**Product**
Oil-free diaphragm vacuum pump for the laboratory bench, about 20 L/min.

**Who needs it and why**
- Chemistry and life-science labs running rotary evaporators, gel dryers and degassers.
- They want steady vacuum without oil changes, and a pump that one person can move between benches.

**Performance**
- Free flow at least 18 L/min.
- End pressure 3 mbar or lower.
- Draws water and ethanol vapour for hours without filling with condensate. The end pressure may rise to 10 mbar while it clears vapour.
- No oil or metal in the gas path.
- Speed set by hand, or by a vacuum controller.

**Size and handling**
- With hose fittings, at most 175 mm wide, 420 mm long and 250 mm high.
- At most 8.5 kg, carried in one hand.

**Duty and service**
- Continuous running at 5 to 40 °C, indoors.
- 5,000 hours between diaphragm changes.
- A technician changes diaphragms with hand tools, without disturbing the drive.

**Must connect to**
- Vacuum hose of 10 mm bore; gas ports threaded G1/8 so that labs can fit their own connectors.
- Mains 100 to 240 V through an IEC 60320 C14 inlet, at most 150 W.
- Controller cable: M8, three poles, IEC 61076-2-104.

**Standards**
- IEC 61010-1 for laboratory equipment; IP20.

**Volume and cost**
- 2,000 a year.
- Factory cost aim €480, for a list price under €2,000. Tooling is to be paid back within three years.

**Maker**
- A mid-sized laboratory equipment firm with its own machining, assembly and electrical test. Regular suppliers cover sheet metal, castings, forgings, plastics and rubber moulding, extrusions, additive parts, springs, electronics and coatings.

The designer's answer:

**How many stages, and where they go**

The end pressure sets the layout. A diaphragm chamber can only compress its gas into the dead room left at the top of the stroke, and with valves in the roof I don't expect a ratio much above 8 to 1. Two stages then end near 1013 / 8² = 16 mbar. Three end near 2 mbar, so I need three in series.

I consider opposed heads first, because they balance well. With rod, chamber, valves and cover, a head reaches 100 mm from the shaft, so an opposed pair laid flat is 200 mm wide against a limit of 175. Stood upright, its lower head would face the bench, out of a technician's reach. Three heads in line above one shaft fit. The rings are 70 mm across and stand at 75 mm pitch. A fourth stage would add another 75 mm to a pump that is already 380 mm long with its fittings, and break the 420 mm limit.

The motor has the same problem. A framed 100 W motor and coupling would add about 100 mm. I buy a frameless brushless motor, 80 mm across with a 20 mm stack, and put it inside the crank tunnel. It runs on 24 V from a bought 120 W supply, which accepts any mains voltage, and its speed is easy to control.

**Stroke, flow and dead room**

The free web of each diaphragm runs from 16 to 30 mm radius. Its effective area is π/3 × (30² + 30 × 16 + 16²) = 1,713 mm². An eccentric of 2.5 mm gives a 5 mm stroke and 8.6 cm³ a turn, which is 23 L/min swept at 2,700 rpm. A 10 mm stroke at half the speed would sweep the same, but the 14 mm web would stretch by 6% from geometry alone instead of 1.6%. With 5,000 hours asked for, I take the short stroke.

I estimate the dead room at 1.25 cm³. The ratio is then (8.6 + 1.25) / 1.25 = 7.9, and three stages end at about 2 mbar. Rods 0.5 mm too short would add 0.86 cm³ to every chamber and raise that to nearly 8 mbar. Each rod therefore gets a shim, chosen in 0.05 mm steps, for 0.3 mm of top clearance.

Full vacuum pulls each rod up with 1,713 mm² × 0.1 N/mm² = 171 N. Spread over the 242 mm between bearings, three such pulls bend a 17 mm steel shaft by 5WL³/384EI = 0.11 mm. A 12 mm shaft would bend 0.44 mm and drive the diaphragm into the roof. The shaft is 17 mm between its bearings, apart from a 16 mm rotor seat, and has 12 mm journals.

**Keeping the first diaphragm in shape**

In deep vacuum the air under a diaphragm bulges it upward, and the first stage can least afford the lost stroke. I close the room beneath that diaphragm with a second one and join the room to the inlet, so in deep vacuum the working diaphragm has nearly equal pressure on both faces. The passage starts behind a weir 11 mm above the channel floor, which keeps condensate out.

**Vapour and the gas path**

To clear condensable vapour I let a little air in before the last stage. A 0.4 mm orifice passes about 0.126 mm² × 0.2 L/s per mm² × 0.8 = 1.2 L/min. A cap opens or shuts it in three quarters of a turn.

Gas meets only plastics and rubber. Manifold, intermediate plates, rings and rod heads are PPS with 40% glass, moulded. The manifold has open channels that a die-cut FKM gasket closes. The working diaphragms are FKM on a stainless core, with a fabric ply for strength and a PTFE film on the gas side. Their studs point down into the rods, so nothing pierces the film. The valves are 1 mm FKM flaps with 0.8 mm of lift. Barbs and ballast body are turned from PVDF.

**A closed tunnel that can still be assembled**

The cost aim decides the housing. A die-cast body of this length needs a large tool, which 2,000 a year would pay off slowly. An extrusion die is cheap, and the profiles bring the crank tunnel, air ducts, supply bay and the hoods' screw ports with them. Body, cover and handle bar are 6063-T6, sawn, milled and anodised. The bearing carriers and rods are small and repeat, at 4,000 and 6,000 a year, so die casting in A380 suits them.

A closed tunnel rules out a one-piece crankshaft with its rods on. A rod reaches 45.5 mm above the shaft and the tunnel radius is 39 mm. Instead the rods drop through 60 mm openings in the deck, which pass their 56 mm big ends, and the shaft is fed through loose eccentrics. Cone-point screws in dimples set each eccentric's place and phase. The middle eccentric runs half a turn from the others, and two steel counterweights supply 640 g mm against the remaining unbalance.

All five ball bearings have non-contact seals. I estimate that rubbing seals could take up to 58 W, over half the motor's power.

**Air, covers and carrying**

A 96 mm fan on the shaft draws air through the front louvres and sends it past the supply and driver board to the rear. Each end has a hood and a grille, moulded in flame-rated PC-ABS. The inlet and outlet ports stand through the hoods, so a leaking hose joint drips outside.

The handle bar sits on two steel standoffs, 45 mm above the cover. One screw at each end clamps post and bar to a standoff. Posts, feet and fan are PA6 with 30% glass.

**Order of assembly**

The stator is shrunk into the bare body and locked with a screw. Counterweights and rods go in through the deck, then the shaft with rotor, front bearing and carrier. The rear bearing, wave spring and carrier follow, then the crank screws and fan. The head is stacked from above: stabilising diaphragm, rings, rod heads, shims, diaphragms, plates, valves, manifold, gasket and cover, held by nine M4 screws. Supply, board and wiring come next, then the end caps, fittings, handle and feet.

**Check against the brief**

- Free flow, 18 L/min: estimated 21; to be tested.
- End pressure, 3 mbar: estimated 2, but flap stiffness and heat exchange could put it anywhere from 1.2 to 5. To be tested, and the target most at risk. If it stays above 3, the flaps must be thinner or the dead room smaller.
- Clearing vapour at 10 mbar or lower: estimated 6; to be tested. How much water and ethanol vapour the ballast air carries out, so that condensate doesn't fill the pump over hours, must still be worked out. The air is either on or off, with no fine setting.
- No oil or metal in the gas path: met. FKM suits water and ethanol. Ketones, esters and THF would need other rubber and other fittings than PVDF.
- Speed by hand or controller: missed so far. A front knob and the signal socket are wired to the driver board, whose circuit is still to be designed. It has to run the motor from its Hall sensors, take its speed from the knob or the controller, and stop when the motor's thermal switch opens. The controller's signal must be settled first. The model has only the bare board.
- Size: met, 156 × 380 × 246 mm over feet, barbs and posts, against 175 × 420 × 250.
- Mass: met, 7.4 kg against 8.5. The bar leaves 45 mm for the fingers. With 25 mm it would be snug for a gloved hand, and a poor grip could drop the pump on someone's foot.
- Continuous running at 5 to 40 °C: to be tested.
- 5,000 hours: to be tested. I estimate 9 to 14% strain in the rubber, and the bulging web clears the roof by only 0.1 to 0.3 mm. The rubber's fatigue over 810 million strokes has to be worked out first, and the plate's roof hollowed deeper if the web touches.
- Diaphragm change: met, from above with the shaft in place. Fittings, handle, hoods, cover with its earth lead, manifold and intermediate plates come off first, and each shim must stay with its rod.
- Connections: met. The 11.5 mm barb crests stretch a 10 mm hose by 15%; the ports are G1/8, the C14 inlet and M8 socket are standard parts, and the supply takes 100 to 240 V.
- 150 W: 120 W at 85% supply efficiency is 141 W; to be tested.
- IEC 61010-1 and IP20: the louvre slots are 4.4 mm high, too narrow for IP20's 12 mm test finger. Electrical safety is to be tested, and so is the handle, which must hold four times the pump's weight, 290 N.
- €480 and tooling paid back in three years: not costed; parts, labour and tools must be priced before release. The extruded housing, the single ring, plate and rod designs for all stages, the shared carrier and the bought supply serve it.

design.py (build123d, millimetres) builds the pieces and their assembly, and ends with product, the parts list, where each made piece names the folder of its shop programs. Its other words: bodies: what moves as one, the first standing still; joins: how the copies of a body hold; joints: a tree, each at 0 in the pose drawn; holds_by: the pair that keeps a setting, or hand, or load; stops: copies that meet at the end of a range; loops: pins that close a linkage; followers: pushed along until they touch; springs: their two ends; cables: drawn only; order: each copy with the way it comes from, and how far; show: about six seconds of the product at work; flexes: a piece that bends as the hinge; bends: pressed aside as the other moves; limbs: a latch, tab or flap that bends as part of its piece; yearly: how many are made in a year; spec: the ratings, loads, sizes and flows of such a product; turn: leaves its place by turning. Part 1 of 2:

FILE: design.py
"""Three-stage laboratory diaphragm vacuum pump, 21 L/min, 2 mbar, with gas ballast and speed control."""
import math
from functools import cache

from build123d import *


# Housing: front end of the profiles at y = 0, shaft along y
length, half_w, side_r, top_r = 242, 59.25, 400, 380
floor_z, axis_z, seam_z, deck_z, ceiling_z, top_z = 8, 90, 130, 140, 183, 190
seam_gap, wall, apron_z = 0.6, 4, 50
skim, land_w = 0.5, 80  # deck and shoulders, and the cover's legs and the land in its ceiling, are milled
waist_x, waist_r = 54.5, 320  # the floors of the side grooves lie on a hollow arc
rib_h, rib_pitch = 7.2, 14.25
rib_zs = [axis_z + k * rib_pitch for k in range(-2, 3)]
top_grooves, top_groove_w, top_groove_z = (-13.5, 0, 13.5), 6, 189
tunnel_d, motor_d, deck_w, opening_d = 78, 80, 90, 60
motor_seat_d, stator_screw_y = motor_d - 0.08, 14.5  # the stator is shrunk in and locked by a set screw
notch_w, notch_l = 14, 10.6  # the motor's leads go down into the bay behind the front carrier, away from the fan
head_screws = [(35, y) for y in (8, 83, 113, 190)] + [(-30, y) for y in (23, 98, 158, 174, 233)]
head_screw_z, head_cbore_d, head_thread = 184.5, 8, 12
carrier_screws = [(x, z) for x in (-39, 39) for z in (-28, 28)]  # about the shaft
grille_screws = [(x, axis_z + z) for x in (-50.5, 50.5) for z in (-36, 36)]
hood_screws = [(-48, 150), (48, 150)]
pilot_d, pilot_depth, end_thread = 3.1, 13, 14
body_earths, cover_earth, earth_thread = [(38, 135), (-38, 135)], (-50, 137), 9  # in the rear ends
pitches = {3: 0.5, 4: 0.7, 5: 0.8, 6: 1}

# End caps
cap_depth, plan_r, lean_r, cap_wall, cap_draft, roof_slope = 41, 265, 1500, 2, 1, 5
louvre_depth, slot_h, slot_w, web_w, bar_draft = 6, 4.4, 42, 3.5, 0.6
grille_seat_y, hood_seat_y = -28, -4  # depths of the screws
panel_y, panel_w, panel_z, rocker_panel_h, inlet_panel_h = -32, 47, 11.5, 23.5, 32
rocker_cut, inlet_cut = (22, 19), (31, 27)
knob_x, knob_z, knob_seat_y, lug_r = 42.5, 44.5, -38.5, 4
port_z, inlet_x, outlet_x, ballast_x, port_y = 173.5, 25, -12.5, -21, -31  # inlet and outlet stand through the hoods, so that their joints are outside
port_slot_d, port_slot_y, port_hole_d, ballast_hole_d = 20, -29, 16.4, 20.4
arrow_x, arrow_y, arrow_w, arrow_l = 35, -18, 7, 10
drain_xs, drain_w, drain_l = (-35, 35), 6, 2

# Handle and feet
bar_w, bar_h, bar_z, post_screw_y, post_screw_z = 23, 7, 238.5, 8, 240  # leaves 45 mm for a gloved hand
brow, brow_z = 1.8, 243  # each post juts out over the bar
bar_end_y, tongue_y, tongue_z, spot_face_d = 3, 17, 238.3, 10.5
standoff_l, standoff_stud, standoff_thread = bar_z - bar_h / 2 - top_z, 6, 10
post_y, post_half, post_lean, post_pull, post_arc, post_wall = 14.5, 24.5, 7, 8, (21, 166, 53, 80), 2  # the arc is part of an upright ellipse
foot_ys, foot_x, foot_r, foot_top, sole_z, pad_x = (30, length - 30), 56.5, 21.5, 38.5, 5, 68
foot_screw_x, pad_z = 42, 15.5
supply_size, supply_screws = (56, 160, 28), [(0, length / 2 + y) for y in (-70, 70)]

# Drive: the middle stage runs half a turn from the others
stage_ys, phases, weight_ys = (53, 128, 203), (0, 180, 0), (78, 178)
throw, rod_l, rod_top, rod_w, big_end_d = 2.5, 62, 45.5, 15, 56
shaft_d, journal_d, rotor_seat_d, fan_seat_d = 17, 12, 16, 10
tight, k5, snug, play = 0.02, 0.01, 0.02, 0.05  # press fits, bearing seats on a shaft, close and easy slip fits
spring_h = 1.5  # the front bearing locates the shaft; the rear one slides in its seat against a wave spring of this fitted height
main_bearing, rod_bearing = (12, 17.1, 28, 8), (25, 32, 47, 12)  # 6001 and 6005, C3, with non-contact seals (2RZ): bore, inner ring, outside, width
shoulder_y, motor_y, stack_l, fan_y, fan_l = 3, 12, 20, -12, 13
hub_d, hub_l, hub_screw, weight_d, weight_l, weight_offset = 31, 13, 14, 36, 10, 4
dimple_d, cone_tip_d, flat_depth, fan_shim_t = 3.5, 1.2, 1, 1  # a cone-point screw in a dimple sets each crank's place and phase
set_screw_ys = [y + (-hub_screw if phase else hub_screw) for y, phase in zip(stage_ys, phases)] + list(weight_ys)
flange_d, flange_t, boss_h, stand_h, stand_at, window_r = 88, 4, 7.5, 11, 22, 27.5
fan_d, fan_hub_d, blades, blade_angle, blade_t = 96, 38, 7, 20, 1.8

# Pump head: ring, plate and deck nest alike, a spigot in a counterbore with a diaphragm's bead between them
ring_d, nest_d, nest_depth, lip_d, spigot_h, ring_h = 70, 67.8, 4.2, 62.6, 1, 15.5
web_t, web_gap, bead_r, bead_h, core_d, core_t = 2, 1.7, (32.5, 33.7), 4, 32, 2
waist_t, ply_t, facing_t = 1.6, 0.2, 0.2  # the free web of a working diaphragm, with its fabric ply and PTFE facing
clearance, shim_t = 0.3, 0.5  # each rod's shim is picked in steps of 0.05 for this top clearance, with the rod pulled up
plate_t, rod_head_h, stud_l, rod_cup_d, rod_cup_h = 9, 10.5, 22, 16, 1.5
plate_z = deck_z + ring_h
manifold_z, diaphragm_z = plate_z + plate_t, plate_z - nest_depth + web_gap - web_t / 2
valve_dy, valve_d, valve_t, valve_z, valve_gap = 11, 18, 1, 2.5, 1.1
valve_room_d, valve_lift, valve_port_d, valve_slot = 12, 0.8, 5.5, (5, 11.6)  # a small lift lets the flaps shut in time in deep vacuum
valve_bead_r, valve_bead_h = 7.4, 0.35  # only a bead squeezes the valve plate, by a quarter
valve_tab_x, valve_tab_r = -9.2, 1.5  # a tab keeps the flap's neck off the slot
valve_room_h, pad_h, pad_floor = valve_lift + valve_t - valve_gap, plate_t - valve_z - valve_gap, 3
cord, gland = 1.5, 1.2  # O-rings are squeezed by a fifth
key_r, key_angle, key_d, peg_d, peg_l = 39, 25, 10, 4, 4  # each ring's column has a peg in the deck and passes through an eye of the plate
key_x, key_y = key_r * math.sin(math.radians(key_angle)), -key_r * math.cos(math.radians(key_angle))
balance_d, balance_z, balance_slope, balance_cord, balance_gland, weir_gap = 2.5, 3.4, 25, 2, 1.5, 2
gasket_t, gasket_gap, gasket_bead_h, manifold_floor, channel_w, manifold_wall = 1.5, 1.6, 0.45, 3.5, 9, 3
stop_w, stop_l = 2.2, 30  # the cover bears on the manifold over each plate
g18_d, g18_pitch, g18_core, g18_l = 9.73, 0.907, 8.8, 9  # G1/8, ISO 228
grip_d, grip_l, cap_d, cap_l, cap_thread, nose_z = 19.5, 16, 21, 16, (14, 1), 30.3

# Driver board, with its terminals by their place on it
board_size, board_t = (64, 76), 1.6
terminal_pitch = 5.08
terminals = {"supply": (-25, -32.5), "motor": (-2.08, -32.5), "hall": (27.5, 2), "knob": (-12, 33.5), "signal": (6, 33.5)}  # pin 1 of each

BASE = (Align.CENTER, Align.CENTER, Align.MIN)
HANG = (Align.CENTER, Align.CENTER, Align.MAX)
FRONT, BACK, UNDER = Rot(90, 0, 0), Rot(-90, 0, 0), Rot(180, 0, 0)  # a piece's z toward the front, the back, the bench
far_end = Pos(0, length, 0) * Rot(0, 0, 180)


def tan(degrees):
    return math.tan(math.radians(degrees))


def across(y):
    """The plane across the pump at y, looking to the front, with x and z as its axes."""
    return Plane.XZ.offset(-y)


def turned(profile):
    """Revolves points (radius, height); a third number rounds that corner."""
    with BuildPart() as part:
        with BuildSketch(Plane.XZ) as sketch:
            Polygon(*[point[:2] for point in profile], align=None)
            for r, z, rounding in [point for point in profile if len(point) > 2]:
                fillet(sketch.vertices().sort_by_distance((r, z))[0], rounding)
        revolve(axis=Axis.Z)
    return part.part


def drilled(d, depth):
    return turned([(0, 0), (d / 2, 0), (d / 2, -depth), (0, -depth - d / 2 / tan(70))])


def tapped(d, depth):
    """A blind thread, drilled three pitches deeper."""
    core, end = (d - pitches[d]) / 2, -depth - 3 * pitches[d]
    return turned([(0, 0), (d / 2, 0), (d / 2, -depth), (core, -depth), (core, end), (0, end - core / tan(70))])


def box2d(x0, x1, y0, y1, mode=Mode.ADD):
    """Adds a rectangle, given by its edges, to the open sketch."""
    with Locations(((x0 + x1) / 2, (y0 + y1) / 2)):
        Rectangle(abs(x1 - x0), abs(y1 - y0), mode=mode)


def corners(sketch):
    """The vertices at which an outline has a sharp kink."""
    ways = lambda v: [e.tangent_at(e.param_at_point(v)) for e in sketch.edges() if any(v.is_same(w) for w in e.vertices())]
    return [v for v in sketch.vertices() if len(w := ways(v)) == 2 and w[0].cross(w[1]).length > 0.3]


# ---------------------------------------------------------------- profiles

def barrel(inset, z0, z1):
    """What lies between the two bowed sides, from z0 to z1."""
    with BuildSketch() as sketch:
        box2d(-70, 70, z0, z1)
        for side in (-1, 1):
            with Locations(Pos(side * (half_w - side_r), axis_z) * Rot(0, 0, 90)):
                Circle(side_r - inset, mode=Mode.INTERSECT)
    return sketch.sketch


def body_section():
    waists = [Pos(side * (waist_x + waist_r), axis_z) * Rot(0, 0, 90) for side in (-1, 1)]
    with BuildSketch() as grooves:
        box2d(-70, 70, apron_z, seam_z + skim)
        with Locations([(0, z) for z in rib_zs]):
            Rectangle(150, rib_h, mode=Mode.SUBTRACT)
    with BuildSketch() as hollows:
        with Locations(waists):
            Circle(waist_r)
        add(grooves.sketch, mode=Mode.INTERSECT)
    with BuildSketch() as ducts:  # two air ducts and the bay of the power supply
        add(barrel(wall, floor_z + wall, seam_z - 10))
        with Locations(waists):
            Circle(waist_r + wall, mode=Mode.SUBTRACT)
        with Locations((0, axis_z)):
            Circle(flange_d / 2, mode=Mode.SUBTRACT)
            with Locations(carrier_screws):
                Circle(5.5, mode=Mode.SUBTRACT)
        box2d(-39, 39, 115, seam_z, Mode.SUBTRACT)
        for side in (-1, 1):
            Polygon(*[(side * x, z) for x, z in ((38, 57), (55, 46), (55, 56), (38, 66))][::side], align=None, mode=Mode.SUBTRACT)
            box2d(side * (foot_screw_x - 6), side * 60, floor_z, pad_z, Mode.SUBTRACT)
        fillet(corners(ducts.sketch), 1)
    with BuildSketch() as section:
        add(barrel(0, floor_z, seam_z + skim))
        box2d(-deck_w / 2, deck_w / 2, seam_z, deck_z + skim)
        add(hollows.sketch, mode=Mode.SUBTRACT)
        fillet([v for v in corners(section.sketch) if abs(v.Y - apron_z) > 1], 0.5)
        add(ducts.sketch, mode=Mode.SUBTRACT)
        with Locations((0, axis_z)):
            Circle(tunnel_d / 2, mode=Mode.SUBTRACT)
    return section.sketch


foot_screws = [(side * foot_screw_x, y) for side in (-1, 1) for y in foot_ys]
earths = [Pos(x, length, z) * BACK for x, z in (*body_earths, cover_earth)]
opening_z, spigot_l = 113, 3


def make_body():
    with BuildPart() as body:
        with BuildSketch(Plane.XZ):
            add(body_section())
            box2d(-70, 70, deck_z, top_z, Mode.SUBTRACT)
            for side in (-1, 1):
                box2d(side * deck_w / 2, side * 70, seam_z, top_z, Mode.SUBTRACT)
        extrude(amount=-length)
        with Locations([(key_x, y + key_y, deck_z) for y in stage_ys]):
            add(drilled(peg_d + 0.2, peg_l + 1), mode=Mode.SUBTRACT)
        with Locations((0, notch_l / 2, axis_z - motor_d / 2)):
            Box(notch_w, notch_l, 3 * wall, mode=Mode.SUBTRACT)
        with Locations([(0, y, deck_z) for y in stage_ys]):
            Cylinder(opening_d / 2, deck_z - opening_z, align=HANG, mode=Mode.SUBTRACT)
            Cylinder(nest_d / 2, nest_depth, align=HANG, mode=Mode.SUBTRACT)
        with Locations([(x, y, deck_z) for x, y in head_screws]):
            add(tapped(4, head_thread), mode=Mode.SUBTRACT)
        for end, seat in ((Pos(), motor_y + stack_l), (far_end, spigot_l + 1)):
            with Locations(end * Pos(0, 0, axis_z) * FRONT):
                Cylinder(motor_seat_d / 2, seat, align=HANG, mode=Mode.SUBTRACT)
                with Locations(carrier_screws):
                    add(tapped(5, end_thread), mode=Mode.SUBTRACT)
            with Locations([end * Pos(x, 0, z) * FRONT for x, z in grille_screws]):
                add(drilled(pilot_d, pilot_depth), mode=Mode.SUBTRACT)
        with Locations((0, stator_screw_y, deck_z)):
            Cylinder(2.5, deck_z - axis_z, align=HANG, mode=Mode.SUBTRACT)
        with Locations(earths[:2]):
            add(tapped(4, earth_thread), mode=Mode.SUBTRACT)
        with Locations([(x, y, floor_z) for x, y in foot_screws]):
            Cylinder(2.5, pad_z - floor_z, align=BASE, mode=Mode.SUBTRACT)
        with Locations([(x, y, floor_z) for x, y in supply_screws]):
            Cylinder(1.7, wall, align=BASE, mode=Mode.SUBTRACT)
    return body.part


def cover_section():
    with BuildSketch() as section:
        add(barrel(0, seam_z + seam_gap - skim, top_z + 1))
        with Locations((0, top_z - top_r)):
            Circle(top_r, mode=Mode.INTERSECT)
        add(barrel(wall, seam_z, ceiling_z + skim), mode=Mode.SUBTRACT)
        fillet(section.vertices(), 1)
        box2d(-land_w / 2, land_w / 2, ceiling_z - skim, ceiling_z + skim)
        with Locations(cover_earth):
            Circle(4)
        with Locations(hood_screws):
            Circle(4.5)
            Circle(pilot_d / 2, mode=Mode.SUBTRACT)
        for x, z in hood_screws:
            box2d(x, 0, z - 0.8, z + 0.8, Mode.SUBTRACT)
        with Locations([(x, top_groove_z + 1) for x in top_grooves]):
            RectangleRounded(top_groove_w, 2, 0.5, mode=Mode.SUBTRACT)
    return section.sketch


post_screws = [(0, post_screw_y), (0, length - post_screw_y)]


def make_cover():
    with BuildPart() as cover:
        with BuildSketch(Plane.XZ):
            add(cover_section())
            box2d(-land_w / 2, land_w / 2, seam_z, ceiling_z, Mode.SUBTRACT)
            box2d(-70, 70, seam_z, seam_z + seam_gap, Mode.SUBTRACT)
        extrude(amount=-length)
        with Locations([(x, y, top_z) for x, y in head_screws]):
            CounterBoreHole(2.25, head_cbore_d / 2, top_z - head_screw_z, 10)
        with Locations([(x, y, top_z) for x, y in post_screws]):  # spot faces down to the groove's floor
            CounterBoreHole(2.5, spot_face_d / 2, top_z - top_groove_z, 10)
        with Locations(earths[2]):
            add(tapped(4, earth_thread), mode=Mode.SUBTRACT)
    return cover.part


def bar_section():
    with BuildSketch() as section:
        SlotOverall(bar_w, bar_h)
        with Locations([(x, side * bar_h / 2) for x in (-5.5, 0, 5.5) for side in (-1, 1)]):
            RectangleRounded(3, 1.2, 0.5, mode=Mode.SUBTRACT)
    return section.sketch


def make_bar():
    with BuildPart() as bar:
        with BuildSketch(across(bar_end_y)):
            add(bar_section())
        extrude(amount=2 * bar_end_y - length)
        with Locations([(0, y, tongue_z - bar_z) for y in (0, length)]):  # tongues for the post screws
            Box(bar_w + 2, 2 * tongue_y, bar_h, align=BASE, mode=Mode.SUBTRACT)
        with Locations(post_screws):
            Hole(2.75)
    return bar.part


# ---------------------------------------------------------------- end caps

def cone(x, z, r, slope, turn=0):
    """A cone along the pump that has radius r at y = 0 and narrows to the front."""
    with BuildPart() as part:
        with Locations(Pos(x, 0, z) * FRONT * Rot(0, 0, turn)):
            Cone(r, r - 60 * tan(slope), 60, align=BASE)
    return part.part


def band(z0, z1, draft=bar_draft):
    """A level slice of a cap that narrows to the front."""
    with BuildPart() as part:
        with BuildSketch(Plane.XZ):
            add(Face.make_rect(160, z1 - z0).moved(Pos(0, (z0 + z1) / 2)))
        extrude(amount=48, taper=draft)
    return part.part


@cache
def hull(inset, setback=0):
    """A cap's bowed sides and domed face."""
    with BuildPart() as part:
        with BuildSketch(Plane.YZ):
            box2d(0, plan_r + 5, -5, top_z + 5)
            with Locations((plan_r - lean_r, axis_z)):
                Circle(lean_r - inset - setback, mode=Mode.INTERSECT)
        dome = revolve(axis=Axis.Z, mode=Mode.PRIVATE)
        add(dome.moved(Pos(0, plan_r - cap_depth, 0)))
        for side in (-1, 1):
            add(cone(side * (half_w - side_r), axis_z, side_r - inset, cap_draft, 90), mode=Mode.INTERSECT)
    return part.part


def roof(inset=0):
    return cone(0, top_z - top_r, top_r - inset, roof_slope)


def port_recess(inset):
    """The oblong recess that suits the inlet and the outlet; with an inset, its wall, which joins the roof."""
    with BuildPart() as recess:
        with BuildSketch(across(port_slot_y + inset)):
            r = port_slot_d / 2 + inset
            with Locations(((inlet_x - outlet_x) / 2, port_z)):
                SlotCenterToCenter(inlet_x + outlet_x, 2 * r)
            if inset:
                box2d(-outlet_x - 6, inlet_x + 6, port_z, top_z)
        extrude(amount=15, taper=-1)
    return recess.part


def hood_form(inset):
    """A hood's solid form, or with an inset the room inside it."""
    with BuildPart() as form:
        add(hull(inset))
        add(roof(inset), mode=Mode.INTERSECT)
        if inset:
            with BuildSketch(across(hood_seat_y + 1.5 * inset)):  # the screws' pockets join the sides
                with Locations([(x + math.copysign(10, x), z) for x, z in hood_screws]):
                    SlotCenterToCenter(20, 2 * (4.1 + inset))
            extrude(amount=45, taper=-0.7, mode=Mode.SUBTRACT)
            add(port_recess(inset), mode=Mode.SUBTRACT)
        add(band(seam_z + seam_gap, top_z + 10), mode=Mode.INTERSECT)
    return form.part


def make_hood(*holes):
    with BuildPart() as hood:
        add(hood_form(0))
        fillet([e for e in hood.edges() if e.center().Y < -1 and e.center().Z > seam_z + 5], 1)
        add([hood_form(cap_wall), port_recess(0)], mode=Mode.SUBTRACT)
        with Locations([Pos(x, 0, z) * FRONT for x, z in hood_screws]):
            Cylinder(4.2, -hood_seat_y, align=BASE)
            Cylinder(2.15, -hood_seat_y, align=BASE, mode=Mode.SUBTRACT)
            with Locations((0, 0, -hood_seat_y)):
                Cone(4.1, 4.6, 45, align=BASE, mode=Mode.SUBTRACT)
        for x, d in holes:
            with Locations(Pos(x, port_slot_y + cap_wall, port_z) * FRONT):
                Cylinder(d / 2, 15, align=BASE, mode=Mode.SUBTRACT)
    return hood.part


def make_front_hood():
    with BuildPart() as arrow:  # shows the way of the gas; its floor runs out to the front
        with BuildSketch(Plane.XY.offset(top_z)):
            Polygon((arrow_x - arrow_w / 2, arrow_y), (arrow_x + arrow_w / 2, arrow_y), (arrow_x, arrow_y + arrow_l), align=None)
        extrude(amount=-10)
        add(cone(0, top_z - top_r, top_r + (arrow_y + 0.5) * (tan(roof_slope) - tan(cap_draft)), cap_draft), mode=Mode.SUBTRACT)
    with BuildPart() as hood:
        add(make_hood((inlet_x, port_hole_d), (ballast_x, ballast_hole_d)))
        add(arrow.part, mode=Mode.SUBTRACT)
    return hood.part


def make_rear_hood():
    return make_hood((-outlet_x, port_hole_d))


@cache
def louvred_form(inset):
    """A grille's solid form, or with an inset the room inside it: the louvre bars are hollow."""
    with BuildPart() as waist:
        add(hull(inset, louvre_depth))
        for side in (-1, 1):
            add(cone(side * (waist_x + waist_r), axis_z, waist_r + inset, -cap_draft, 90), mode=Mode.SUBTRACT)
        add(band(apron_z - 10, seam_z), mode=Mode.INTERSECT)
    with BuildPart() as form:
        add([band(z - rib_h / 2 + inset, z + rib_h / 2 - inset) for z in rib_zs] + [band(floor_z + inset, apron_z - inset)])
        add(hull(inset), mode=Mode.INTERSECT)
        add(waist.part)
        with Locations(Pos(knob_x, -26, knob_z) * FRONT):
            Cone(8 - inset, 7.8 - inset, -26 - knob_seat_y - inset, align=BASE)
        with Locations([Pos(x, grille_seat_y + 1.5 * inset, z) * FRONT for x, z in grille_screws]):
            Cone(4.1 + inset, 4.3 + inset, 15, align=BASE, mode=Mode.SUBTRACT)
    return form.part


def grille_form(inset, panel_h):
    """The same with the recess for the switch or the mains inlet."""
    with BuildPart() as form:
        add(louvred_form(inset))
        with BuildSketch(across(panel_y + inset)):
            with Locations((0, panel_z + panel_h / 2)):
                Rectangle(panel_w + 2 * inset, panel_h + 2 * inset)
        with BuildSketch(across(panel_y - 10)):
            with Locations((0, panel_z + panel_h / 2)):
                Rectangle(panel_w + 7 + 2 * inset, panel_h + 2 + 2 * inset)
        loft(mode=Mode.SUBTRACT)
    return form.part


def terminal_guard(panel_h):
    """Two walls and a pitched roof round the mains terminals: they keep drips out, and the leads from the fan."""
    with BuildPart() as guard:
        for inset, taper, mode in ((0, -0.5, Mode.ADD), (1.4, 0.5, Mode.SUBTRACT)):
            x, ridge = panel_w / 2 + 1.2 - inset, panel_z + panel_h + 1.5 - inset
            with BuildSketch(Plane.XZ):
                Polygon((-x, floor_z), (x, floor_z), (x, ridge - 2), (0, ridge), (-x, ridge - 2), align=None)
            extrude(amount=-panel_y - 1, taper=taper, mode=mode)
    return guard.part


def make_grille(panel_h, cut, bush_d):
    with BuildPart() as bosses:
        with Locations([Pos(x, 0, z) * FRONT for x, z in grille_screws]):
            Cone(3.7, 4, -grille_seat_y - 1, align=BASE)
        for x, z in grille_screws:  # ribs tie the bosses to the sides
            with BuildSketch(Plane.XZ):
                with Locations((x + math.copysign(3, x), z)):
                    Rectangle(4, 5.6)
            extrude(amount=-grille_seat_y - 1, taper=-bar_draft)
    with BuildPart() as room:
        add(grille_form(cap_wall, panel_h))
        add([bosses.part, terminal_guard(panel_h)], mode=Mode.SUBTRACT)
    with BuildPart() as grille:
        add(grille_form(0, panel_h))
        add(room.part, mode=Mode.SUBTRACT)
        with Locations([Pos(x, 0, z) * FRONT for x, z in grille_screws]):
            Cone(2.45, 2.15, -grille_seat_y, align=BASE, mode=Mode.SUBTRACT)
        with BuildSketch(across(-28.5)):
            with Locations([(side * (web_w + slot_w) / 2, axis_z + (k - 2.5) * rib_pitch) for side in (-1, 1) for k in range(6)]):
                Rectangle(slot_w, slot_h)
            with Locations((0, panel_z + panel_h / 2)):
                Rectangle(*cut)
        extrude(amount=8, mode=Mode.SUBTRACT)
        with Locations(Pos(knob_x, knob_seat_y, knob_z) * FRONT):
            Cylinder(bush_d / 2 + 0.1, cap_wall, align=HANG, mode=Mode.SUBTRACT)
            with Locations((0, lug_r)):  # notch for the lug of the potentiometer or the socket
                Box(2.3, 3, cap_wall, align=HANG, mode=Mode.SUBTRACT)
        with Locations([(x, 0, floor_z) for x in drain_xs]):
            Box(drain_w, 2 * drain_l, 3 * cap_wall, mode=Mode.SUBTRACT)
    return grille.part


def make_front_grille():
    return make_grille(rocker_panel_h, rocker_cut, 7)


def make_rear_grille():  # takes the mains inlet and the signal socket
    return make_grille(inlet_panel_h, inlet_cut, 8)


# ---------------------------------------------------------------- handle posts, feet, knob

def post_form(inset):
    """A post's solid form, or with an inset the room inside it, before its base is fitted to the cover."""
    y, z, r, rise = post_arc
    with BuildPart() as form:
        with BuildSketch(Plane.YZ):
            with Locations((y, z)):
                Ellipse(rise - inset, r - inset, rotation=-90)
            box2d(-90, 90, 0, top_z - 5, Mode.SUBTRACT)
            face = [(post_y - inset + (z - top_z) * tan(post_lean) + out * (not inset), z) for z, out in ((180, 0), (brow_z, 0), (brow_z, brow), (250, brow))]
            Polygon((90, 180), (90, 250), *dict.fromkeys(face[::-1]), align=None, mode=Mode.SUBTRACT)
        extrude(amount=30, both=True)
        for side in (-1, 1):
            split(bisect_by=Plane((side * (post_half - inset), post_y, top_z), z_dir=(-side, 0.15, -0.18)))
    return form.part


def post_seat():
    """The top of cover and hood, on which a post stands."""
    with BuildPart() as seat:
        add(roof())
        with Locations(Pos(0, 0, top_z - top_r) * BACK):
            Cylinder(top_r, 50, align=BASE)
    return seat.part


def leaning(r, z, height):
    """A drafted plug on the post screw's axis that leans the way the mould opens."""
    with BuildPart() as plug:
        for rise in (0, height):
            with BuildSketch(Plane.XY.offset(z + rise)):
                with Locations((0, post_screw_y + rise * tan(post_pull))):
                    Circle(r + rise * tan(1))
        loft()
    return plug.part


window = Pos(0, post_y + (bar_z - top_z) * tan(post_lean) - post_wall / 2, bar_z) * Rot(-post_pull, 0, 0) * BACK


def make_post():
    with BuildPart() as room:  # a boss under the screw's head presses on the bar's tongue
        add(post_form(post_wall))
        add(leaning(7, tongue_z, 10), mode=Mode.SUBTRACT)
    with BuildPart() as post:
        add(post_form(0))
        fillet([e for e in post.edges() if e.center().Z > top_z and e.length > 10 and abs(e.center().Z - brow_z) > 0.1], 1.2)
        add([post_seat(), room.part, leaning(3.1, tongue_z, 3), leaning(5.5, post_screw_z, 10)], mode=Mode.SUBTRACT)
        with BuildSketch(window):
            SlotOverall(bar_w + 0.5, bar_h + 0.6)
        extrude(amount=post_wall / 2 + 0.5, both=True, mode=Mode.SUBTRACT)
    return post.part


def foot_form(inset):
    """A foot's dome, cut to the body's side, or with an inset the room inside it."""
    r, top = foot_r - inset, foot_top - inset
    with BuildPart() as form:
        with BuildSketch(Plane.XZ):
            with BuildLine():
                Bezier((r, sole_z), (0.95 * r, 0.55 * top), (0.45 * r, top), (0, top))
                Polyline((0, top), (0, sole_z), (r, sole_z))
            make_face()
        dome = revolve(axis=Axis.Z, mode=Mode.PRIVATE)
        add(dome.moved(Pos(foot_x, 0, 0) * Rot(0, 0, 180)))
        with Locations(Pos(half_w - side_r, 0, axis_z) * FRONT):
            Cylinder(side_r + inset, 60, mode=Mode.SUBTRACT)
    return form.part


def make_foot():
    with BuildPart() as foot:
        add(foot_form(0))
        with BuildSketch(Plane.XY.offset(sole_z)):  # tongue under the body
            with Locations((foot_screw_x + 3, 0)):
                RectangleRounded(18, 36, 4)
        extrude(amount=floor_z - sole_z, taper=1)
        add(foot_form(2.5), mode=Mode.SUBTRACT)
        with BuildPart(mode=Mode.PRIVATE) as socket:  # takes the pad's stem
            with Locations((pad_x, 0, sole_z)):
                Cone(5, 5.3, 30, align=BASE)
                Cone(3, 2.75, 30, align=BASE, mode=Mode.SUBTRACT)
            add(foot_form(1.5), mode=Mode.INTERSECT)
        add(socket.part)
        with Locations((foot_screw_x, 0, floor_z)):
            Hole(2.75)
    return foot.part


knob_d, knob_l, knob_gap, pot_shaft_d, pot_flat = 15.5, 9, 1, 6, 1.5
knob_screw = Pos(0, -pot_flat, 5.3) * FRONT  # on the shaft's flat, from below


def make_knob(screw_d=3):
    with BuildPart() as knob:
        Cone(knob_d / 2, knob_d / 2 - 0.3, knob_l, align=BASE)
        fillet(knob.edges().sort_by(Axis.Z)[-1], 1)
        Cone(6.1, 5.95, knob_l - 2, align=BASE, mode=Mode.SUBTRACT)
        with BuildSketch(Plane.XY.offset(2.5)):  # hub for the flatted 6 mm shaft, and a boss for the set screw
            Circle(4.4)
            box2d(-3, 3, -6.5, 0)
        extrude(amount=knob_l - 4, taper=-1)
        with BuildSketch(Plane.XY.offset(2.5)):
            Circle(pot_shaft_d / 2 + 0.1)
            box2d(-4, 4, -pot_flat - 0.1, -4, Mode.SUBTRACT)
        extrude(amount=knob_l - 4.5, mode=Mode.SUBTRACT)
        with Locations(knob_screw):
            Cylinder(screw_d / 2, knob_d, align=BASE, mode=Mode.SUBTRACT)
        with Locations((0, -5, knob_l)):  # the pointer's dot
            Cylinder(1, 0.4, align=HANG, mode=Mode.SUBTRACT)
    return knob.part


# ---------------------------------------------------------------- fittings

g18_stub = [(g18_d / 2 - 0.7, -g18_l), (g18_d / 2, -g18_l + 0.7), (g18_d / 2, -2), (4.2, -2), (4.2, 0)]
g18_collar = [(6.1, 0), (6.1, gland)]  # carries the O-ring, and sets its squeeze on the port's plain face
barb_bore, barb_d, barb_hex, barb_hex_z, barb_root, barb_crest, barb_l = 5.5, 17, 14, (9, 14), 10.2, 11.5, 38  # for hose of 10 mm bore
crest_zs, crest_land, root_land, crest_pitch = (20, 26, 32), 1, 1.5, 6
barb_crests = [point for z in crest_zs for point in ((barb_root / 2, z - root_land), (barb_root / 2, z), (barb_crest / 2, z), (barb_crest / 2, z + crest_land))]
barb_profile = [*g18_stub, *g18_collar, (barb_d / 2, gland), (barb_d / 2, barb_hex_z[1]), (barb_crest / 2, barb_hex_z[1]), (barb_crest / 2, barb_hex_z[1] + crest_land), *barb_crests, (4.8, barb_l)]


def make_barb():
    with BuildPart() as barb:
        add(turned([(barb_bore / 2, -g18_l), *barb_profile, (barb_bore / 2, barb_l)]))
        with BuildSketch(Plane.XY.offset(barb_hex_z[0])):
            Circle(barb_d)
            RegularPolygon(barb_hex / 2, 6, major_radius=False, mode=Mode.SUBTRACT)
        extrude(amount=barb_hex_z[1] - barb_hex_z[0], mode=Mode.SUBTRACT)
    return barb.part


facet_z, facet_af, orifice_d, ballast_bore, ballast_depth = 5, 18.7, 0.4, 4, 36
cap_z, cap_turn, skirt_d, skirt_l, flutes, vent_d = grip_l + 0.3, 270, 16.7, 5.8, 12, 1.5
# The cap's lip snaps over the land, and meets it again after three quarters of a turn; the greased friction ring is squeezed by a tenth
neck_r, lip_r, lip_h, land_r, friction_d = 7.8, 7.95, 1.15, 8.25, 14
land_z = cap_z + lip_h + cap_thread[1] * cap_turn / 360
friction_z, relief_r, relief_z, rim_z = land_z + 1.8, 6.3, (21.7, 23.2), nose_z - 0.4
nozzle_r, seat_w, seat_z = 2.15, 2, nose_z - gland  # the seal lies in a groove, stretched on the nozzle
ballast_rim = [(cap_thread[0] / 2, rim_z - 0.6), (cap_thread[0] / 2 - 0.6, rim_z)]
ballast_nose = [*ballast_rim, (nozzle_r + seat_w, rim_z), (nozzle_r + seat_w, seat_z), (nozzle_r, seat_z), (nozzle_r, nose_z)]
ballast_profile = [*g18_stub, *g18_collar, (grip_d / 2, gland), (grip_d / 2, grip_l), (neck_r, grip_l), (neck_r, land_z), (land_r, land_z), (land_r, friction_z - 1),
                   (friction_d / 2, friction_z - 1), (friction_d / 2, friction_z + 1), (neck_r, friction_z + 1), (neck_r, relief_z[0]),
                   (relief_r, relief_z[0]), (relief_r, relief_z[1]), (cap_thread[0] / 2, relief_z[1]), *ballast_nose]


def make_ballast_body():
    with BuildPart() as body:
        add(turned([(0, -g18_l), *ballast_profile, (0, nose_z)]))
        with BuildSketch(Plane.XY.offset(facet_z)):
            Circle(grip_d)
            RegularPolygon(facet_af / 2, 12, major_radius=False, mode=Mode.SUBTRACT)
        extrude(amount=grip_l - facet_z, mode=Mode.SUBTRACT)
        with Locations(Pos(0, 0, -g18_l) * Rot(180, 0, 0)):
            add(drilled(ballast_bore, ballast_depth), mode=Mode.SUBTRACT)
        Hole(orifice_d / 2)
    return body.part


cap_ceiling = nose_z - cap_z
vent_z = cap_ceiling - 1
cap_room = [(0, 0), (skirt_d / 2, 0), (lip_r, 0.7), (lip_r, lip_h - 0.15), (skirt_d / 2 + 0.03, lip_h + 0.05), (skirt_d / 2 - 0.03, skirt_l),
            (cap_thread[0] / 2, skirt_l), (cap_thread[0] / 2, cap_ceiling), (0, cap_ceiling)]


def make_ballast_cap():
    with BuildPart() as cap:
        Cone(cap_d / 2, cap_d / 2 - 0.3, cap_l, align=BASE)
        fillet(cap.edges().sort_by(Axis.Z)[-1], 0.8)
        with Locations((0, 0, 7)):
            with PolarLocations(cap_d / 2 + 0.5, flutes, 15):
                Cone(1.6, 1.8, cap_l - 7, align=BASE, mode=Mode.SUBTRACT)
        add(turned(cap_room), mode=Mode.SUBTRACT)
        with Locations(Pos(0, 0, vent_z) * FRONT):  # air enters from below
            Cylinder(vent_d / 2, cap_d, align=BASE, mode=Mode.SUBTRACT)
    return cap.part


# ---------------------------------------------------------------- drive

shaft_edge, fan_thread = 0.3, 11
rear_shoulder_y, fan_shoulder_y, shaft_r = length - shoulder_y - spring_h, fan_y + fan_shim_t, (shaft_d - snug) / 2
shaft_ends = (fan_y - fan_l + 0.5, rear_shoulder_y + main_bearing[3] + 1)
shaft_steps = [(fan_seat_d - play, shaft_ends[0], fan_shoulder_y), (journal_d + k5, fan_shoulder_y, shoulder_y), (rotor_seat_d + tight, shoulder_y, motor_y + stack_l),
               (2 * shaft_r, motor_y + stack_l, rear_shoulder_y), (journal_d + k5, rear_shoulder_y, shaft_ends[1])]
flat_z, flat_y, dimple_z = fan_seat_d / 2 - flat_depth, fan_y - 1, shaft_r - dimple_d / 2


def make_shaft():
    with BuildPart() as shaft:
        for d, y0, y1 in shaft_steps:
            with BuildSketch(across(y1)):
                Circle(d / 2)
            extrude(amount=y1 - y0)
        rims = shaft.edges().filter_by(GeomType.CIRCLE)
        chamfer([e for e in rims for d, *ys in shaft_steps if abs(e.radius - d / 2) < 1e-3 and abs(e.center().Y - max(ys, key=lambda y: abs(y - length / 2))) < 1e-3], shaft_edge)
        with Locations((0, flat_y - fan_l / 2, flat_z)):
            Box(shaft_d, fan_l, 3, align=BASE, mode=Mode.SUBTRACT)
        with Locations([(0, y, dimple_z) for y in set_screw_ys]):
            Cone(0, dimple_d, dimple_d, align=BASE, mode=Mode.SUBTRACT)
        with Locations(Pos(0, shaft_ends[0], 0) * FRONT):
            add(tapped(4, fan_thread), mode=Mode.SUBTRACT)
    return shaft.part


seat_r, seat_l = (rod_bearing[0] + k5) / 2, rod_bearing[3] / 2
eccentric_profile = [(seat_r - 0.5, -seat_l), (seat_r, -seat_l + 0.5), (seat_r, seat_l), (hub_d / 2, seat_l), (hub_d / 2, seat_l + hub_l - 0.5), (hub_d / 2 - 0.5, seat_l + hub_l)]
weight_profile = [(weight_d / 2 - 0.5, -weight_l / 2), (weight_d / 2, 0.5 - weight_l / 2), (weight_d / 2, weight_l / 2 - 0.5), (weight_d / 2 - 0.5, weight_l / 2)]
eccentric_screws = [Pos(-throw, 0, hub_screw) * turn for turn in (FRONT, Rot(0, 90, 0))]  # one square to the throw, one along it
weight_screws = [Pos(-weight_offset, 0, 0) * FRONT]


def offset_collar(profile, offset, screws):
    """A turned piece with the shaft's bore off centre, and M5 set screws."""
    with BuildPart() as collar:
        add(turned([(0, profile[0][1]), *profile, (0, profile[-1][1])]))
        with Locations((-offset, 0, 0)):
            Hole(shaft_d / 2)
        with Locations(screws):
            Cylinder(2.5, 25, align=BASE, mode=Mode.SUBTRACT)
    return collar.part


def make_eccentric():
    return offset_collar(eccentric_profile, throw, eccentric_screws)


def make_counterweight():
    return offset_collar(weight_profile, weight_offset, weight_screws)


rod_seat_d, rod_lip_d, rod_flange_d, rod_thread = rod_bearing[2] - 0.025, 43, 22, 13  # N7, with retaining compound for when the rod is warm


def rod_form(stock=0):
    """The rod's outside, drafted both ways from its middle plane."""
    with BuildPart() as form:
        with Locations(FRONT, BACK):
            Cone(big_end_d / 2, big_end_d / 2 - 0.3, rod_w / 2, align=BASE)
        add(turned([(0, 25), (6.5, 25), (6.5, rod_top - 5), (rod_flange_d / 2, rod_top - 2), (rod_flange_d / 2, rod_top + stock), (0, rod_top + stock)]))
        with BuildSketch(Plane.XZ):
            Polygon((-16, 21), (16, 21), (9, rod_top - 1), (-9, rod_top - 1), align=None)
        extrude(amount=2, both=True, taper=3)
        webs = [face for face in form.faces().filter_by(Axis.Y) if abs(face.center().Y) < 3]
        fillet([e for web in webs for e in web.edges() if e.geom_type != GeomType.LINE or abs(e.center().X) < 7], 0.8)
    return form.part


def make_rod():
    with BuildPart() as rod:
        add(rod_form())
        with Locations(Pos(0, -seat_l, 0) * BACK):
            Cylinder(rod_seat_d / 2, rod_w, align=BASE, mode=Mode.SUBTRACT)
            Cylinder(rod_lip_d / 2, rod_w, mode=Mode.SUBTRACT)
        with Locations((0, 0, rod_top)):
            add(tapped(6, rod_thread), mode=Mode.SUBTRACT)
            Cylinder(rod_cup_d / 2, rod_cup_h, align=HANG, mode=Mode.SUBTRACT)
    return rod.part


carrier_seat_d, carrier_lip_d, carrier_seat_z, spigot_r = main_bearing[2] + snug, 24, main_bearing[3] - shoulder_y, (motor_seat_d - play) / 2
boss_in = shoulder_y + spring_h
stands = [(x, y) for x in (-stand_at, stand_at) for y in (-stand_at, stand_at)]


def carrier_form(stock=0):
    """The bearing carrier before its holes are cut; z points out of the body."""
    with BuildPart() as form:
        Cone(flange_d / 2, flange_d / 2 - 0.2, flange_t, align=BASE)
        for x, y in carrier_screws:
            with BuildSketch():
                SlotCenterPoint((0.9 * x, 0.9 * y), (x, y), 12)
            extrude(amount=flange_t, taper=3)
        add(turned([(0, -boss_in), (17.5, -boss_in), (18, 0), (18, flange_t), (17.5, boss_h), (0, boss_h)]))
        add(turned([(36.5, 0), (37, -spigot_l), (spigot_r + stock, -spigot_l), (spigot_r + 1.5 * stock, 0)]))
        with Locations([(x, y, flange_t) for x, y in stands]):
            Cone(3.6, 3.2, stand_h - flange_t, align=BASE)
        roots = form.edges().filter_by(GeomType.CIRCLE).filter_by_position(Axis.Z, 0, flange_t)
        fillet([e for e in roots if e.is_closed and e.radius < 37], 1)
        with PolarLocations(window_r, 3, 0, 270):  # windows for air; none is at the bottom, where a torn diaphragm's liquid would run out
            Cone(6.7, 7.2, flange_t, align=BASE, mode=Mode.SUBTRACT)
    return form.part


def make_carrier():
    with BuildPart() as carrier:
        add(carrier_form())
        with Locations((0, 0, carrier_seat_z)):
            Cylinder(carrier_seat_d / 2, 10, align=HANG, mode=Mode.SUBTRACT)
        Hole(carrier_lip_d / 2)
        with Locations(carrier_screws):
            Hole(2.75)
        with Locations(stands):
            Hole(1.5)
    return carrier.part


def blade_prism(low, high):
    """One blade's outline, between two planes at these heights over its middle plane."""
    with BuildPart() as prism:
        with BuildSketch():
            with BuildLine():
                Polyline((40, 14), (17, 6.5), (17, -6.5), (40, -14))
                ThreePointArc((40, -14), (fan_d / 2, 0), (40, 14))
            make_face()
        extrude(amount=fan_l)
        for height, keep in ((low, Keep.TOP), (high, Keep.BOTTOM)):
            split(bisect_by=Plane((0, 0, fan_l / 2 + height), z_dir=(0, -tan(blade_angle), 1)), keep=keep)
    return prism.part


def make_fan():
    with BuildPart() as blade:  # under each blade the hub is drafted the other way
        Cone(fan_hub_d / 2, fan_hub_d / 2 + 0.2, fan_l, rotation=(0, 0, 180), align=BASE)
        add(blade_prism(-fan_l, 0), mode=Mode.INTERSECT)
        add(blade_prism(-blade_t / 2, blade_t / 2))
    with BuildPart() as fan:
        Cone(fan_hub_d / 2 - 0.1, fan_hub_d / 2 - 0.3, fan_l, rotation=(0, 0, 180), align=BASE)
        with PolarLocations(0, blades):
            add(blade.part)
        add(turned([(7.3, 0), (16.8, 0), (16.6, fan_l - 2), (7.5, fan_l - 2)]), mode=Mode.SUBTRACT)
        Cylinder(fan_seat_d / 2 + 0.08, 1.5, align=BASE, mode=Mode.SUBTRACT)
        with BuildSketch(Plane.XY.offset(1.5)):  # bears on the shaft's flat
            Circle(fan_seat_d / 2 + 0.08)
            box2d(-6, 6, flat_z + 0.12, 6, Mode.SUBTRACT)
        extrude(amount=fan_l - 1.5, taper=bar_draft, mode=Mode.SUBTRACT)
    return fan.part


# ---------------------------------------------------------------- pump head

lip_z = web_gap - nest_depth
nest_spigot = [(lip_d / 2, lip_z), (lip_d / 2, -spigot_h), (nest_d / 2 - 0.1, -spigot_h), (nest_d / 2 - 0.1, 0), (ring_d / 2, 0)]
# Under vacuum the stabilising diaphragm rolls on the rounded undersides of the ring's ledge and the rod head
ledge_r, ledge_z, floor_h = 25.5, -0.7, ring_h - nest_depth
ring_bore = [(nest_d / 2 + 0.05, ring_h), (nest_d / 2, floor_h), (opening_d / 2, floor_h, 0.8), (opening_d / 2 - 0.15, 1.5, 1), (ledge_r + 0.1, 0.6), (ledge_r, ledge_z), (28, lip_z, 8)]
column_h = ring_h + plate_t - 0.2
balance_hole = Pos(key_x, key_y, balance_z) * Rot(0, 0, key_angle) * Rot(balance_slope - 90, 0, 0)


def make_ring(bored=True):
    """One ring serves all stages. On the first, its column joins the room under the diaphragm to the inlet."""
    cup_r, cup_z = 3.8, ring_h + plate_t - balance_gland
    with BuildPart() as ring:
        add(turned([*nest_spigot[:-1], (ring_d / 2 - 0.15, 0), (ring_d / 2, ring_h), *ring_bore]))
        with Locations((key_x, key_y)):
            add(turned([(0, -peg_l), (peg_d / 2 - 0.5, -peg_l), (peg_d / 2, 0.8 - peg_l), (peg_d / 2 + 0.03, 0), (key_d / 2 - 0.15, 0), (key_d / 2, ring_h), (key_d / 2 - 0.1, column_h),
                        (cup_r, column_h), (cup_r, cup_z), (1.6, cup_z), (1.4, balance_z - 1.5), (0, balance_z - 1.5)]))
        if bored:
            with Locations(balance_hole):
                Cylinder(balance_d / 2, 15, align=BASE, mode=Mode.SUBTRACT)
    return ring.part


rod_head_r, rod_head_rim_z, rod_head_bore = 19.5, 4.6, 6.2


def make_rod_head():
    with BuildPart() as head:
        add(turned([(0, -rod_cup_h), (5.5, -rod_cup_h), (5.55, web_t), (15.8, web_t, 12), (rod_head_r, rod_head_rim_z), (rod_head_r - 0.1, 5.5), (8.1, 5.8, 1), (8, rod_head_h, 0.5), (0, rod_head_h)]))
        Hole(rod_head_bore / 2)
    return head.part


hub_z = rod_top + rod_head_h + shim_t - rod_l
disc_z = -web_t / 2 - core_t
core_profile = [(2.3, hub_z - stud_l), (3, hub_z - stud_l + 0.7), (3, hub_z), (6, hub_z), (6, disc_z), (core_d / 2 - 0.8, disc_z), (core_d / 2, disc_z + 0.8), (core_d / 2, -web_t / 2)]
stud_thread = 15


def make_core():
    with BuildPart() as core:
        add(turned([(0, hub_z - stud_l), *core_profile, (0, -web_t / 2)]))
    return core.part


rim = [(bead_r[1], -web_t / 2), (bead_r[1], bead_h - web_t / 2 - 0.4), (bead_r[1] - 0.4, bead_h - web_t / 2), (bead_r[0] + 0.4, bead_h - web_t / 2), (bead_r[0], bead_h - web_t / 2 - 0.4), (bead_r[0], web_t / 2)]
ply_bore, ply_d, facing_d = 13.4, 2 * bead_r[1], 2 * bead_r[0]


def make_ply():
    """Polyamide fabric that carries the pressure, in the middle of every diaphragm; the mould centres it by its rim."""
    return make_washer(ply_bore, ply_d, ply_t, -ply_t / 2)


def make_facing():
    """Etched PTFE film on the gas side of a working diaphragm."""
    return make_washer(0, facing_d, facing_t, web_t / 2 - facing_t)


def make_diaphragm(cored=True):
    """The hub tapers into a thin web; a sleeve grips the rod head, whatever the shim, and keeps the gas from stud and shim."""
    sleeve_z, under_z, waist_z = hub_z - 2.5, disc_z - 1, web_t / 2 - waist_t
    with BuildPart() as diaphragm:
        add(turned([(0, hub_z), (7.8, hub_z), (7.85, sleeve_z + 0.6), (8.3, sleeve_z), (9.2, sleeve_z), (9.4, under_z), (core_d / 2, under_z, 2), (20.5, waist_z, 6), (28, waist_z, 10),
                    (opening_d / 2, -web_t / 2), *rim, (0, web_t / 2)]))
        if cored:
            add([make_core(), make_ply(), make_facing()], mode=Mode.SUBTRACT)
    return diaphragm.part


def make_stabiliser(cored=True):
    """Its inner bead lies in the cup of the rod."""
    bore_r, bead_z = 6.2, -web_t / 2 - rod_cup_h - 0.4
    with BuildPart() as diaphragm:
        add(turned([(bore_r, bead_z + 0.4), (bore_r + 0.4, bead_z), (7, bead_z), (7.4, bead_z + 0.4), (7.4, -web_t / 2), *rim, (bore_r, web_t / 2)]))
        if cored:
            add(make_ply(), mode=Mode.SUBTRACT)
    return diaphragm.part


roof_z = lip_z + throw + clearance
roof_profile = [(0, roof_z), (19.5, roof_z, 40), (opening_d / 2 + 0.4, lip_z, 3)]  # clears the web as it bulges under vacuum at top dead centre
inlet_valve, outlet_valve = (0, -valve_dy), (0, valve_dy)


def valve_bead(way):
    """Stands on the side away from the flap's seat, so that it presses the valve plate onto the seat."""
    return turned([(valve_bead_r + r, way * z) for r, z in ((-0.5, 0), (0.5, 0), (0.3, valve_bead_h), (-0.3, valve_bead_h))])

def make_plate():
    with BuildPart() as plate:
        add(turned([*roof_profile, *nest_spigot, (ring_d / 2 - 0.15, plate_t), (0, plate_t)]))
        with Locations((key_x, key_y)):  # the eye notches the rim, so the plate drops in one way only
            Cone(key_d / 2 + 2, key_d / 2 + 1.9, 3, align=BASE)
            Cone(key_d / 2 + 0.15, key_d / 2 + 0.25, plate_t, align=BASE, mode=Mode.SUBTRACT)
        with BuildSketch(Plane.XY.offset(plate_t)) as pockets:  # deep ribs keep the roof from bowing toward the diaphragm
            Circle(ring_d / 2 - 3)
            with Locations(inlet_valve, outlet_valve):
                Circle(valve_d / 2 + 3, mode=Mode.SUBTRACT)
                Rectangle(ring_d, 2.4, mode=Mode.SUBTRACT)
            Rectangle(2.4, ring_d, mode=Mode.SUBTRACT)
            fillet(pockets.vertices(), 0.8)
        extrude(amount=valve_z - plate_t, taper=1, mode=Mode.SUBTRACT)
        with Locations([(x, y, valve_z) for x, y in (inlet_valve, outlet_valve)]):
            Cone(valve_d / 2 + 0.2, valve_d / 2 + 0.3, plate_t - valve_z, align=BASE, mode=Mode.SUBTRACT)
            with Locations((valve_tab_x, 0)):
                Cone(valve_tab_r + 0.2, valve_tab_r + 0.3, plate_t - valve_z, align=BASE, mode=Mode.SUBTRACT)
        with Locations((*inlet_valve, valve_z)):  # room for the inlet flap, and a slot that it cannot cover
            add(valve_bead(1))
            Cylinder(valve_room_d / 2, valve_room_h, align=HANG, mode=Mode.SUBTRACT)
        with BuildSketch(Plane.XY.offset(valve_z)):
            with Locations(inlet_valve):
                SlotOverall(valve_slot[1], valve_slot[0], rotation=90)
            with Locations(outlet_valve):
                Circle(valve_port_d / 2)
        extrude(amount=-valve_z, mode=Mode.SUBTRACT)
    return plate.part


flap_r, flap_neck, flap_swing = 4.2, 6, 5.2


def make_valve():
    with BuildPart() as valve:
        with BuildSketch():
            Circle(valve_d / 2)
            Circle(valve_room_d / 2, mode=Mode.SUBTRACT)
            Circle(flap_r)
            box2d(-valve_bead_r, 0, -flap_neck / 2, flap_neck / 2)
            with Locations((valve_tab_x, 0)):
                Circle(valve_tab_r)
        extrude(amount=valve_t)
    return valve.part


manifold_w, manifold_h = 82, ceiling_z - gasket_gap - manifold_z
ports = [Pos(inlet_x, port_y, port_z) * FRONT, Pos(outlet_x, length - port_y, port_z) * BACK, Pos(ballast_x, port_y, port_z) * FRONT]
port_thread, collar_d = 10.5, 7
port_core = [(0, 0), (4.1, 0), (3.3, port_y - 4.5), (0, port_y - 4.5)]
stops = [(x, y) for x in (head_screws[0][0], head_screws[-1][0]) for y in stage_ys]
balance_xy, well_w, weir_y = (key_x, stage_ys[0] + key_y), 4, 1 + manifold_wall + channel_w


def channel_plan(grow):
    """The gas channels: inlet, first to second stage, second to third with the ballast's branch, outlet, and the well of the balance passage."""
    half, end, divider, past_port = channel_w / 2, 1 + manifold_wall, manifold_wall / 2, 3.8
    branch, joins_at = -channel_w - manifold_wall, stage_ys[1] + divider
    runs = [(-half, half, a + divider, b - divider) for a, b in zip((end - divider, *stage_ys), (*stage_ys, length - end + divider))]
    runs += [(-half, inlet_x + past_port, end, end + channel_w), (outlet_x - past_port, half, length - end - channel_w, length - end),
             (head_screws[-1][0] + divider, branch + half, end, end + channel_w), (branch - half, branch + half, end, joins_at + channel_w),
             (branch - half, half, joins_at, joins_at + channel_w),
             (key_x - well_w / 2, key_x + well_w / 2, weir_y + manifold_wall, weir_y + manifold_wall + well_w)]
    with BuildSketch() as plan:
        for x0, x1, y0, y1 in runs:
            add(Face.make_rect(x1 - x0 + 2 * grow, y1 - y0 + 2 * grow).moved(Pos((x0 + x1) / 2, (y0 + y1) / 2)))
    return plan.sketch


def make_manifold(tapped_ports=True):
    left, right, rib = head_screws[-1][0], head_screws[0][0], manifold_wall / 2
    top = Plane.XY.offset(manifold_h)
    with BuildPart() as manifold:
        with BuildSketch():
            with Locations((0, length / 2)):
                Rectangle(manifold_w, length - 2)
        extrude(amount=manifold_floor, taper=1)
        with BuildSketch():
            with Locations(((left + right) / 2, length / 2)):
                Rectangle(right - left + 2 * rib, length - 2)
        extrude(amount=manifold_h, taper=1)
        with BuildSketch(top):  # channels, and pockets that leave even walls
            with Locations(((left + right) / 2, length / 2)):
                Rectangle(right - left - 2 * rib, length - 2 - 2 * manifold_wall)
            with Locations([(0, y) for y in stage_ys]):
                Rectangle(90, manifold_wall, mode=Mode.SUBTRACT)
            box2d(inlet_x, right, 0, 13, Mode.SUBTRACT)
            add(channel_plan(manifold_wall), mode=Mode.SUBTRACT)
            add(channel_plan(0))
        extrude(amount=manifold_floor - manifold_h, taper=0.6, mode=Mode.SUBTRACT)
        with BuildSketch(top):  # a bead round each channel squeezes the gasket by a quarter
            add(channel_plan(2))
            add(channel_plan(1), mode=Mode.SUBTRACT)
        extrude(amount=gasket_bead_h)
        with Locations((key_x, weir_y + manifold_wall / 2, manifold_h - weir_gap)):  # gas passes over this weir just under the gasket; liquid stays in the channel
            Box(well_w - 0.4, 2 * manifold_wall, 2 * weir_gap, align=BASE, mode=Mode.SUBTRACT)
        with Locations([(x, y, manifold_h) for x, y in stops]):  # stops and collars set the gasket's squeeze
            Box(stop_w, stop_l, gasket_gap, align=BASE)
        with Locations(head_screws):
            add(turned([(0, 0), (4.7, 0), (4.4, manifold_h), (collar_d / 2, manifold_h), (collar_d / 2, manifold_h + gasket_gap), (0, manifold_h + gasket_gap)]))
            Cone(2.2, 2.45, manifold_h + gasket_gap, align=BASE, mode=Mode.SUBTRACT)
        with Locations([Pos(0, 0, -manifold_z) * port for port in ports]):
            add(turned([(0, 0), (7.55, 0), (7.85, port_y - 2), (0, port_y - 2)]))
            add(turned(port_core), mode=Mode.SUBTRACT)
            if tapped_ports:
                Cylinder(g18_d / 2, port_thread, align=HANG, mode=Mode.SUBTRACT)
                add(drilled(g18_core, port_thread + 3), mode=Mode.SUBTRACT)
        with Locations([(0, y + dy, -pad_h) for y in stage_ys for dy in (-valve_dy, valve_dy)]):  # hollow, chamfered pads enter the valve pockets
            add(turned([(0, 0), (valve_d / 2 - 0.7, 0), (valve_d / 2, 1), (valve_d / 2 + 0.1, pad_h), (0, pad_h)]))
            with Locations((0, 0, pad_floor)):
                Cone(channel_w / 2 - 0.4, channel_w / 2 - 0.3, pad_h + manifold_floor - pad_floor, align=BASE, mode=Mode.SUBTRACT)
        with Locations([(0, y - valve_dy, -pad_h) for y in stage_ys]):
            Cylinder(valve_port_d / 2, pad_floor, align=BASE, mode=Mode.SUBTRACT)
        with Locations([(0, y + valve_dy, -pad_h) for y in stage_ys]):
            add(valve_bead(-1))
            Cylinder(valve_room_d / 2, valve_room_h, align=BASE, mode=Mode.SUBTRACT)
        with BuildSketch(Plane.XY.offset(manifold_floor)):
            with Locations([(0, y + valve_dy) for y in stage_ys]):
                SlotOverall(valve_slot[1], valve_slot[0], rotation=90)
        extrude(amount=-manifold_floor - pad_h, taper=0.6, mode=Mode.SUBTRACT)
        with Locations(balance_xy):
            Cylinder(balance_d / 2, manifold_floor, align=BASE, mode=Mode.SUBTRACT)
    return manifold.part


gasket_size, gasket_corner, gasket_hole_d = (manifold_w + 2, length - 2), 3, collar_d + 0.5


def make_gasket():
    with BuildPart() as gasket:
        with BuildSketch():
            with Locations((0, length / 2)):
                RectangleRounded(*gasket_size, gasket_corner)
            with Locations(head_screws):
                Circle(gasket_hole_d / 2, mode=Mode.SUBTRACT)
            with Locations(stops):
                RectangleRounded(stop_w + 1, stop_l + 1, 0.5, mode=Mode.SUBTRACT)
        extrude(amount=gasket_t)
    return gasket.part


def make_board():
    with BuildPart() as board:
        with BuildSketch():
            Rectangle(*board_size)
            with Locations(stands):
                Circle(1.6, mode=Mode.SUBTRACT)
        extrude(amount=board_t)
    return board.part


# ---------------------------------------------------------------- bought parts

def make_screw(d, shank, head_d, head_h, crown_d, key=0):
    """A screw with a hexagon socket of this key, or a cross recess."""
    with BuildPart() as screw:
        add(turned([(0, -shank), (0.38 * d, -shank), (d / 2, 0.12 * d - shank), (d / 2, 0), (head_d / 2, 0), (head_d / 2, head_h * (0.9 if crown_d > 0.8 * head_d else 0.35)),
                    ((2 * head_d + crown_d) / 6, head_h * (0.95 if crown_d > 0.8 * head_d else 0.7)), (crown_d / 2, head_h), (0, head_h)]))
        with BuildSketch(Plane.XY.offset(head_h)):
            if key:
                RegularPolygon(key / 2, 6, major_radius=False)
            else:
                Rectangle(d, d / 4)
                Rectangle(d / 4, d)
        extrude(amount=-0.55 * head_h, mode=Mode.SUBTRACT)
    return screw.part
